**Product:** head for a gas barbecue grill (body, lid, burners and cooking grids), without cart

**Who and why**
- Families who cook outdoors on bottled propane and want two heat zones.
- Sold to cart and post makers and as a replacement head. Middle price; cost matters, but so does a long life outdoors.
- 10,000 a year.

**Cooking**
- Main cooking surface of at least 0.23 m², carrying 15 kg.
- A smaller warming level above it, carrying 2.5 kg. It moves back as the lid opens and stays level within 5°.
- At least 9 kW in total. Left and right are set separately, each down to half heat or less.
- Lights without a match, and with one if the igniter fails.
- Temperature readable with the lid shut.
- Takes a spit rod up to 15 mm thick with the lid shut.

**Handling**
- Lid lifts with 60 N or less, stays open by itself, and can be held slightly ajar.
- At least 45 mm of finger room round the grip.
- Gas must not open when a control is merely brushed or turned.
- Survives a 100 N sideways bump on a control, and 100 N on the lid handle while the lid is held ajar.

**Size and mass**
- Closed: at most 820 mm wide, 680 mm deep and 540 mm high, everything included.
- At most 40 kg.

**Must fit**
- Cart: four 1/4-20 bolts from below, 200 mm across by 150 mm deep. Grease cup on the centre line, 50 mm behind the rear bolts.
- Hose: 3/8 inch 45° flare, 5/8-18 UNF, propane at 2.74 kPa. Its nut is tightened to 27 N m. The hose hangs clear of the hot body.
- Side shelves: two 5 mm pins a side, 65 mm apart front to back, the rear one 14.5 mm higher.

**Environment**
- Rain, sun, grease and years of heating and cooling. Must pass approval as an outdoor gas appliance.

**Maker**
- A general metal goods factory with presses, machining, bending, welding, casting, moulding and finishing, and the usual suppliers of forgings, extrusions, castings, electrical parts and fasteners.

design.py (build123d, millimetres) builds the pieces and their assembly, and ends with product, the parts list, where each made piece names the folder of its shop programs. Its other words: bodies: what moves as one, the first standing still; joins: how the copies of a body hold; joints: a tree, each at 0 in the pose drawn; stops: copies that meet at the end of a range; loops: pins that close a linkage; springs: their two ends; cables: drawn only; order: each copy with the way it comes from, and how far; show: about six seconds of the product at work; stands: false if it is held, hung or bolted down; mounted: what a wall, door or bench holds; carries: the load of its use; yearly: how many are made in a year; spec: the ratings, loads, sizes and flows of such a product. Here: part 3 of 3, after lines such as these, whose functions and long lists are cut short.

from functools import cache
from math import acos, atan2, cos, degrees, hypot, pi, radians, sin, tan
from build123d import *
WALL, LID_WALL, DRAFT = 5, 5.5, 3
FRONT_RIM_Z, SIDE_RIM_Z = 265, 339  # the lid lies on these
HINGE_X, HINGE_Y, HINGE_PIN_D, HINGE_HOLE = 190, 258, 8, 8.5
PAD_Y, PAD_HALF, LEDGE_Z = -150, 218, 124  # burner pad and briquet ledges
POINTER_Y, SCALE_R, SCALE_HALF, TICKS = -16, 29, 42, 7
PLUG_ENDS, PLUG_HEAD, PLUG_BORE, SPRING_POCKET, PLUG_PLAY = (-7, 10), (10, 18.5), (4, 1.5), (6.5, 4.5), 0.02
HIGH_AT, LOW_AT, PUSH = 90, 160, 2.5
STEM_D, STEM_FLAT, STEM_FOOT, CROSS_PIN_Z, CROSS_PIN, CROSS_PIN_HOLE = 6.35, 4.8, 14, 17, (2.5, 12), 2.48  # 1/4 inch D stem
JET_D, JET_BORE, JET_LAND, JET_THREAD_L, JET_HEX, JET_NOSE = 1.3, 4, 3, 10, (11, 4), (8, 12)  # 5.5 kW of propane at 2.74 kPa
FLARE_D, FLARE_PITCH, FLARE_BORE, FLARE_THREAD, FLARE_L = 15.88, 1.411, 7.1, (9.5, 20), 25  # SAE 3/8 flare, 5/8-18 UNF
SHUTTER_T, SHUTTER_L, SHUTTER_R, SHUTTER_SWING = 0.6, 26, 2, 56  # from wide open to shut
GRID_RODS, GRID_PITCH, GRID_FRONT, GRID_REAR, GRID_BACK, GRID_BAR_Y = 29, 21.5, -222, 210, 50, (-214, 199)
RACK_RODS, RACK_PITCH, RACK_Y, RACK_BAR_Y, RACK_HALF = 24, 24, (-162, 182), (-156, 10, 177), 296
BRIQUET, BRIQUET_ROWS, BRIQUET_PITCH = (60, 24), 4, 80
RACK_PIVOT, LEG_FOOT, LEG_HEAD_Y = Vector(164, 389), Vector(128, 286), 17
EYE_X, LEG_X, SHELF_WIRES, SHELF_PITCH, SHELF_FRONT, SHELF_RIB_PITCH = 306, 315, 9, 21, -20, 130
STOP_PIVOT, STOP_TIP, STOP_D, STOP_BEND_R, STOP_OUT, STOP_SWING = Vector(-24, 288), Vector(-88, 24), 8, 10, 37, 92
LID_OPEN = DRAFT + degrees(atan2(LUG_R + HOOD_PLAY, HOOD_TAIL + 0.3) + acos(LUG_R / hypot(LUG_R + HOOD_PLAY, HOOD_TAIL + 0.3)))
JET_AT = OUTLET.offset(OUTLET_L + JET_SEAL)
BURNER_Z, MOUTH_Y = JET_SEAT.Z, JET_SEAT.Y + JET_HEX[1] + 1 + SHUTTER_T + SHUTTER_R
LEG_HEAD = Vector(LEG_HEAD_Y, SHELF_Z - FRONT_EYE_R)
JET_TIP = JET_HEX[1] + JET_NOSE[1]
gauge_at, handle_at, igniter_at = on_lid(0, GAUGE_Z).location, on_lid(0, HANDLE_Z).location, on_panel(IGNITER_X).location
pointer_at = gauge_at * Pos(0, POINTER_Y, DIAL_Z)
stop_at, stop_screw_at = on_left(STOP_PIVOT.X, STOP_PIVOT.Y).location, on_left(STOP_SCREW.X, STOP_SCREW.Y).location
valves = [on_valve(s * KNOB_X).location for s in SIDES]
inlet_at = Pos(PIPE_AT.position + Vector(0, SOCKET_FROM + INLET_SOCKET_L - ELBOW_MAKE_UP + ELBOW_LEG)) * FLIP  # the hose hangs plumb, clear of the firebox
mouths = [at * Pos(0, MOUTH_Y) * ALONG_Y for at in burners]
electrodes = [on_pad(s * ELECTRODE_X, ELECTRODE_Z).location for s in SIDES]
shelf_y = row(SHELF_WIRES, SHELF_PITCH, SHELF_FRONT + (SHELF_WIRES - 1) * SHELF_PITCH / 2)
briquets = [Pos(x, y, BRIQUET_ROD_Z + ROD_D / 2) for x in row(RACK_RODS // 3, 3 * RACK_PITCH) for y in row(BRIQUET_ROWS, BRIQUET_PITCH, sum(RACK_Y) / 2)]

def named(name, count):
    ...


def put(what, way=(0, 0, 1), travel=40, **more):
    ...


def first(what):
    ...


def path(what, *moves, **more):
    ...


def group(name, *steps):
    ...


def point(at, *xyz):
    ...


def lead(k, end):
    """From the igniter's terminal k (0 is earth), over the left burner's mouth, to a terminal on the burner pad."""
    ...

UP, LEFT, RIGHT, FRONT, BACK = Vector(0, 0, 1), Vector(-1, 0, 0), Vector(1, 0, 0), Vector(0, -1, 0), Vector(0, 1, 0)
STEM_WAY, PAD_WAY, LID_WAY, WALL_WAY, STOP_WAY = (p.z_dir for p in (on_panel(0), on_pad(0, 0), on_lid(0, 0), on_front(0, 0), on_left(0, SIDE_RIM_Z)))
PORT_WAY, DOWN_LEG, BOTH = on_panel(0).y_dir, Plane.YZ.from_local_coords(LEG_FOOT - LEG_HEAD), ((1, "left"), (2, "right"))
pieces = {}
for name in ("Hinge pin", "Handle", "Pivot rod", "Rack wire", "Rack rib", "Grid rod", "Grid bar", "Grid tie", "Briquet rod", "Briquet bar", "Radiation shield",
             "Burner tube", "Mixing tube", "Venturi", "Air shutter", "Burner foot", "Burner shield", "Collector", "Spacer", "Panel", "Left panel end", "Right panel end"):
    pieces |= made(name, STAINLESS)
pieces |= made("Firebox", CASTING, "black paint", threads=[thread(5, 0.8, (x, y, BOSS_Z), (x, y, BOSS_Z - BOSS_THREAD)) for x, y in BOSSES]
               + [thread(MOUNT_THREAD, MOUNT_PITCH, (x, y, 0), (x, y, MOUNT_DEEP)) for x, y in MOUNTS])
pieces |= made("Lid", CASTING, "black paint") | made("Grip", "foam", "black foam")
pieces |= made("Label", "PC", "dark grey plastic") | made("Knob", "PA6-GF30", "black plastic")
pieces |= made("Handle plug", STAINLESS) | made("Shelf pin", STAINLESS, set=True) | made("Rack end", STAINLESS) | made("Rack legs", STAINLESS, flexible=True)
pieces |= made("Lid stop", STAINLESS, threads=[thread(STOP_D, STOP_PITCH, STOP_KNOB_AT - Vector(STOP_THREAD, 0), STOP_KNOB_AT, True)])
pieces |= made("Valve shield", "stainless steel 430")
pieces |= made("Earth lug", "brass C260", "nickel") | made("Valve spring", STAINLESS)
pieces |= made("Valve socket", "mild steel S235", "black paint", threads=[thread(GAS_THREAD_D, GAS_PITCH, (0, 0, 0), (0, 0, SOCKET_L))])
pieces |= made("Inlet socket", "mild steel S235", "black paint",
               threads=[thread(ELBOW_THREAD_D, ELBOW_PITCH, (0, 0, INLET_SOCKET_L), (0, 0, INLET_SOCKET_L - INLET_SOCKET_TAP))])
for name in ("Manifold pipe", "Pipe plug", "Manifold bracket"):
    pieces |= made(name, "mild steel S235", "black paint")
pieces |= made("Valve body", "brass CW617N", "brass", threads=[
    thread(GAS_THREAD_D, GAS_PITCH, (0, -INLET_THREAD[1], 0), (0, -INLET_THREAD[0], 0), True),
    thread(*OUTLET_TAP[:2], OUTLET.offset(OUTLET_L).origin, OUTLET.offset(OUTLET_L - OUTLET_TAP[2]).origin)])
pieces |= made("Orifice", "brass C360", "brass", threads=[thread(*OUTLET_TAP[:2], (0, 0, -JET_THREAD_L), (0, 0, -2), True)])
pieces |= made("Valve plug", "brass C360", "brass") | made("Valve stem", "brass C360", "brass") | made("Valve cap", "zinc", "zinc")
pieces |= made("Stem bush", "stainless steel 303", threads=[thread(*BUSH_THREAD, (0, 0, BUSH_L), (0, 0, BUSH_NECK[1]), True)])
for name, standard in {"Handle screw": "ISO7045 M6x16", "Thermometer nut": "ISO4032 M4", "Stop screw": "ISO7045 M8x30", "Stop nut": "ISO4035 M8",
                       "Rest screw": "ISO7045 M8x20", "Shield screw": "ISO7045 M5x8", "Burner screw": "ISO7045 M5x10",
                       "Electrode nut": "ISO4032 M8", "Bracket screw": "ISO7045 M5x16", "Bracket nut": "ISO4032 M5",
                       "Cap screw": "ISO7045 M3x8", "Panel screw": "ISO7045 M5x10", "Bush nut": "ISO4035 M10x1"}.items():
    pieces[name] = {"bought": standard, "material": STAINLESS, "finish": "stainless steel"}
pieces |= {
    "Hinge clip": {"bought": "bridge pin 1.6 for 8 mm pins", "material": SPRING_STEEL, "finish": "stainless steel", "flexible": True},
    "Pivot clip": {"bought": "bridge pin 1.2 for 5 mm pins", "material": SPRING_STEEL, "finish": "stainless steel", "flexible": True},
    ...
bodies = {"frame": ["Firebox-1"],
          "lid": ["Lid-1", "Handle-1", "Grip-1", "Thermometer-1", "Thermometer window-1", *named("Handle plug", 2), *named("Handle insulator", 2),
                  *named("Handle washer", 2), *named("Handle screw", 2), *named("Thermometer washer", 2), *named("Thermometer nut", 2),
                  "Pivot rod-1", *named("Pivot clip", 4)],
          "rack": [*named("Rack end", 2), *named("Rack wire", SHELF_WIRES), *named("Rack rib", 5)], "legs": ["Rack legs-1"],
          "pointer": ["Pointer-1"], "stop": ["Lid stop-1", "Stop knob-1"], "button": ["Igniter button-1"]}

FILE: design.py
# The lid and its stop are swung by hand, and rest by their weight on a stop at each end
joints = [{"name": "lid", "type": "hinge", "on": "frame", "moves": "lid", "at": [0, HINGE_Y, SIDE_RIM_Z], "axis": LEFT, "range": [0, LID_OPEN],
           "holds_by": "hand"},
          {"name": "rack", "type": "hinge", "on": "lid", "moves": "rack", "at": [0, RACK_PIVOT.X, RACK_PIVOT.Y], "axis": RIGHT},
          {"name": "legs", "type": "hinge", "on": "frame", "moves": "legs", "at": [0, LEG_FOOT.X, LEG_FOOT.Y], "axis": LEFT},
          {"name": "pointer", "type": "hinge", "on": "lid", "moves": "pointer", "at": pointer_at.position, "axis": -LID_WAY, "range": [0, 2 * SCALE_HALF],
           "holds_by": "load"},
          {"name": "lid stop", "type": "hinge", "on": "frame", "moves": "stop", "at": stop_at.position, "axis": -STOP_WAY, "range": [0, STOP_SWING],
           "after": {"lid": 60}, "holds_by": "hand"},
          {"name": "spark", "type": "slide", "on": "frame", "moves": "button", "at": igniter_at.position, "axis": -STEM_WAY, "range": [0, 2]}]
stops = [{"joint": "lid", "at": at, "between": ["Lid-1", "Firebox-1"]} for at in (0, LID_OPEN)]
stops += [{"joint": "lid stop", "at": at, "between": ["Lid stop-1", other]} for at, other in ((0, "Firebox-1"), (STOP_SWING, "Rest screw-1"))]

# Wire crossings are resistance welded, the panel is spot welded, and burners, handle and manifold are TIG welded
joins = [[a, b, "weld"] for a in named("Grid rod", GRID_RODS) for b in named("Grid bar", 2) + named("Grid tie", 2)]
joins += [[a, b, "weld"] for a in named("Briquet rod", RACK_RODS) for b in named("Briquet bar", 3)]
joins += [[a, b, "weld"] for a, y in zip(named("Rack wire", SHELF_WIRES), shelf_y) for b in named("Rack rib", 5) + named("Rack end", 2 * (y > LEG_HEAD_Y))]
joins += [[bar, "Firebox-1", "rests"] for bar in ("Grid bar-1", "Grid bar-2", "Briquet bar-1", "Briquet bar-3")]
joins += [[briquet, f"Briquet rod-{k // BRIQUET_ROWS * 3 + r}", "rests"] for k, briquet in enumerate(named("Briquet", len(briquets))) for r in (1, 3)]
joins += [[clip, "Pivot rod-1", "snap"] for clip in named("Pivot clip", 4)]
joins += [["Grip-1", "Handle-1", "press"], ["Inlet socket-1", "Manifold pipe-1", "weld"], ["Label-1", "Panel-1", "glue"]]
springs, flows, cables, valve_steps, knob_steps, burner_steps = [], [], [], [], [], []
for (k, side), valve, mouth, electrode in zip(BOTH, valves, mouths, electrodes):
    end, pair = f"{side.title()} panel end-1", (2 * k - 1, 2 * k)
    joins += [[f"{a}-{k}", b if b.endswith("-1") else f"{b}-{k}", how] for a, b, how in (
        ("Handle plug", "Handle-1", "weld"), ("Pipe plug", "Manifold pipe-1", "weld"), ("Manifold bracket", "Manifold pipe-1", "weld"),
        ("Valve socket", "Manifold pipe-1", "weld"), ("Mixing tube", "Burner tube", "weld"), ("Venturi", "Mixing tube", "weld"),
        ("Burner foot", "Burner tube", "weld"), ("Cross pin", "Valve stem", "press"), ("Knob clip", "Knob", "press"), ("Knob clip", "Valve stem", "clamp"),
        ("Hinge clip", "Hinge pin", "snap"))]
    joins += [[end, "Panel-1", "weld"], *[[f"Shelf pin-{n}", end, "stake"] for n in pair]]
    joins += [[f"Panel nut-{n}", end, "press"] for n in pair]  # self-clinching
    bodies |= {f"{side} plug": [f"Valve plug-{k}", f"Valve spring-{k}"],
               f"{side} stem": [f"Valve stem-{k}", f"Cross pin-{k}", f"Knob-{k}", f"Knob clip-{k}"],
               f"{side} shutter": [f"Air shutter-{k}"]}
    joints += [{"name": f"{side} gas", "type": "hinge", "on": "frame", "moves": f"{side} plug", "at": valve.position, "axis": STEM_WAY,
                "range": [0, LOW_AT], "after": {f"{side} push": PUSH}, "holds_by": [f"Valve plug-{k}", f"Valve body-{k}"]},
               {"name": f"{side} push", "type": "slide", "on": f"{side} plug", "moves": f"{side} stem", "at": valve.position, "axis": -STEM_WAY,
                "range": [0, PUSH]},
               {"name": f"{side} air", "type": "hinge", "on": "frame", "moves": f"{side} shutter", "at": mouth.position, "axis": BACK,
                "range": [0, SHUTTER_SWING], "holds_by": [f"Shutter screw-{k}", f"Air shutter-{k}"]}]
    stops += [{"joint": f"{side} {joint}", "at": at, "between": [f"Cross pin-{k}", f"{other}-{k}"]}
              for joint, at, other in (("gas", 0, "Valve cap"), ("gas", LOW_AT, "Valve cap"), ("push", 0, "Valve cap"), ("push", PUSH, "Valve plug"))]
    springs.append({"copy": f"Valve spring-{k}", "from": [f"{side} plug", point(valve, 0, 0, SPRING_POCKET[1])],
                    "to": [f"{side} stem", point(valve, 0, 0, STEM_FOOT)]})
    flows.append({"of": "propane", "bar": 0.0274, "in": point(inlet_at, 0, 0, FLARE_L - 2),
                  "out": point(valve * JET_AT.location, 0, 0, JET_TIP - 0.8),
                  "open": {f"{side} push": PUSH, f"{side} gas": HIGH_AT}, "shut": {f"{side} gas": 0}, "bore": JET_D - 0.1})
    cables.append({"d": 2.5, "finish": "white silicone", "through": lead(k, point(electrode, 0, 0, 22))})
    valve_steps += [  # the bare body is screwed in first: its stem and orifice would not swing past the bracket
        put(f"Valve body-{k}", PORT_WAY), put(f"Valve plug-{k}", STEM_WAY), put(f"Valve spring-{k}", STEM_WAY),
        group(f"{side} stem", first(f"Valve stem-{k}"), put(f"Cross pin-{k}", PORT_WAY, 15)), put(f"@{side} stem", STEM_WAY),
        put(f"Valve cap-{k}", STEM_WAY, 90), put([f"Cap screw-{n}" for n in pair], STEM_WAY), put(f"Orifice seal-{k}", BACK), put(f"Orifice-{k}", BACK)]
    knob_steps += [group(f"{side} knob", first(f"Knob-{k}"), put(f"Knob clip-{k}", -STEM_WAY)), put(f"@{side} knob", STEM_WAY)]
    tilt = Vector(0, cos(radians(28)), sin(radians(28)))
    burner_steps += [
        group(f"{side} burner", first(f"Burner tube-{k}"), put(f"Mixing tube-{k}", FRONT), put(f"Venturi-{k}", FRONT), put(f"Burner foot-{k}", BACK)),
        path(f"@{side} burner", tilt * 50, UP * 330, turn={"at": [mouth.position.X, PAD_Y + WALL / 2, BURNER_Z], "axis": RIGHT, "angle": 28})]
lugs = [point(at, 0, -12, 11.4) for at in electrodes]
cables += [{"d": 2, "finish": "green silicone", "through": lead(0, lugs[0])},
           {"d": 2, "finish": "green silicone", "through": [["frame", lugs[0], PAD_WAY], ["frame", [0, -192, 72], RIGHT], ["frame", lugs[1], -PAD_WAY]]}]

order = [
    first("Firebox-1"), put("Radiation shield-1", UP, 340), put(named("Shield screw", 4), UP, 340),
    path(named("Spacer", 2), -PAD_WAY * 5, UP * 300), path(named("Collector", 2), -PAD_WAY * 5, UP * 300), path(named("Electrode", 2), -PAD_WAY * 125, UP * 300),
    put(named("Earth lug", 2), PAD_WAY, 120), put(named("Electrode nut", 2), PAD_WAY, 120),
    *burner_steps, put(named("Burner shield", 2), UP, 340), put(named("Burner screw", 2), UP, 340),
    put(named("Air shutter", 2), FRONT, 100), put(named("Shutter screw", 2), -UP, 80),
    group("manifold", first("Manifold pipe-1"), put("Manifold bracket-1", LEFT, 100), put("Manifold bracket-2", RIGHT, 120),
          put("Pipe plug-1", LEFT), put("Pipe plug-2", RIGHT), put(named("Valve socket", 2), PORT_WAY), put("Inlet socket-1", BACK),
          put("Gas inlet-1", BACK), *valve_steps),
    put("Valve shield-1", FRONT, 100), put("@manifold", FRONT, 120),
    put(named("Bracket screw", 4), PAD_WAY, 160), path(named("Bracket nut", 4), -PAD_WAY * 12, UP * 300),
    group("left end", first("Left panel end-1"), put(["Shelf pin-1", "Shelf pin-2"], LEFT), put(["Panel nut-1", "Panel nut-2"], WALL_WAY, 10)),
    group("right end", first("Right panel end-1"), put(["Shelf pin-3", "Shelf pin-4"], RIGHT), put(["Panel nut-3", "Panel nut-4"], WALL_WAY, 10)),
    group("panel", first("Panel-1"), put("@left end", LEFT), put("@right end", RIGHT), put("Label-1", STEM_WAY), put("Igniter-1", -STEM_WAY, 60),
          put("Igniter nut-1", STEM_WAY), put("Cell-1", STEM_WAY, 70), put(["Igniter cap-1", "Igniter button-1"], STEM_WAY),
          put(named("Stem bush", 2), -STEM_WAY, 15), put(named("Bush washer", 2), STEM_WAY), put(named("Bush nut", 2), STEM_WAY)),
    # The bushes go over the stems loose; once the panel is screwed on, each is centred on its stem and its nut is tightened to 4 N m
    path("@panel", STEM_WAY * 48, FRONT * 100), path(named("Panel screw", 4), -WALL_WAY * 20, BACK * 20, UP * 300), *knob_steps,
    group("lid stop", first("Lid stop-1"), put("Stop screw-1", STOP_WAY), put("Stop nut-1", -STOP_WAY)),
    path("@lid stop", STOP_WAY * 19, UP * 80), put("Stop lock nut-1", -STOP_WAY), put("Stop knob-1", FRONT),
    put("Rest screw-1", -STOP_WAY), path("Stop nut-2", STOP_WAY * 20, UP * 80),
    group("briquet rack", first(named("Briquet bar", 3)), put(named("Briquet rod", RACK_RODS))), put("@briquet rack", UP, 240),
    put(named("Briquet", len(briquets)), UP, 240),
    group("grid", first(named("Grid rod", GRID_RODS)), put([*named("Grid bar", 2), "Grid tie-1"], -UP), put("Grid tie-2")), put("@grid", UP, 120),
    group("handle", first("Handle-1"), put(named("Handle plug", 2), -LID_WAY), {"put": ["Grip-1"], "along": "Handle-1"}),
    group("rack", first("Rack legs-1"),
          *[path(f"Rack end-{k}", way * (LEG_X - EYE_X), way * 10 + DOWN_LEG, way * 40) for k, way in ((1, LEFT), (2, RIGHT))],
          put(named("Rack wire", SHELF_WIRES)), put(named("Rack rib", 5), -UP)),
    group("lid", first("Lid-1"), put(["Thermometer-1", "Pointer-1", "Thermometer window-1"], LID_WAY, 60),
          *[path(named(name, 2), -LID_WAY * 15, -UP * 200) for name in ("Thermometer washer", "Thermometer nut")],
          put(named("Handle insulator", 2), LID_WAY), put("@handle", LID_WAY),
          *[path(named(name, 2), -LID_WAY * 25, -UP * 60) for name in ("Handle washer", "Handle screw")],
          put("@rack", -UP, 160), put("Pivot rod-1", RIGHT, 700), path(named("Pivot clip", 4), BACK * 12, -UP * 120)),
    put("@lid", UP, 150),
    put("Hinge pin-1", LEFT, 50), put("Hinge pin-2", RIGHT, 50), put(named("Hinge clip", 2), BACK)]

hot = {copy: 450 for name in ("Burner tube", "Burner foot", "Burner shield", "Collector") for copy in named(name, 2)}
hot |= dict.fromkeys(named("Briquet", len(briquets)), 450) | dict.fromkeys(named("Grid rod", GRID_RODS), 350) | {"Firebox-1": 250, "Lid-1": 250}

product = {
    "name": "Gas grill head", "yearly": 10000, "pieces": pieces, "bodies": bodies, "joins": joins, "joints": joints, "stops": stops,
    "springs": springs, "cables": cables, "loops": [{"between": ["rack", "legs"], "at": [0, LEG_HEAD.X, LEG_HEAD.Y], "axis": RIGHT}], "order": order,
    "stands": False, "mounted": ["Firebox-1"],  # bolted to a cart or post; that, its bolts, the hose and the regulator are sold apart
    "carries": [{"on": named("Grid rod", GRID_RODS), "newtons": 150}, {"on": named("Rack wire", SHELF_WIRES), "newtons": 25}],
    "show": [{"move": {"lid": LID_OPEN}, "seconds": 1.6}, {"move": {"left push": PUSH, "right push": PUSH}, "seconds": 0.3},
             {"move": {"left gas": HIGH_AT, "right gas": HIGH_AT}, "seconds": 0.9}, {"move": {"spark": 2}, "seconds": 0.3},
             {"move": {"spark": 0}, "seconds": 0.3}, {"move": {"lid": 0}, "seconds": 1.6}, {"move": {"pointer": 60}, "seconds": 1}],
    "spec": {"volts": 1.5, "flows": flows, "mates": [["Gas inlet-1", "5/8-18"], ["Firebox-1", "1/4-20"]], "hot": hot}}
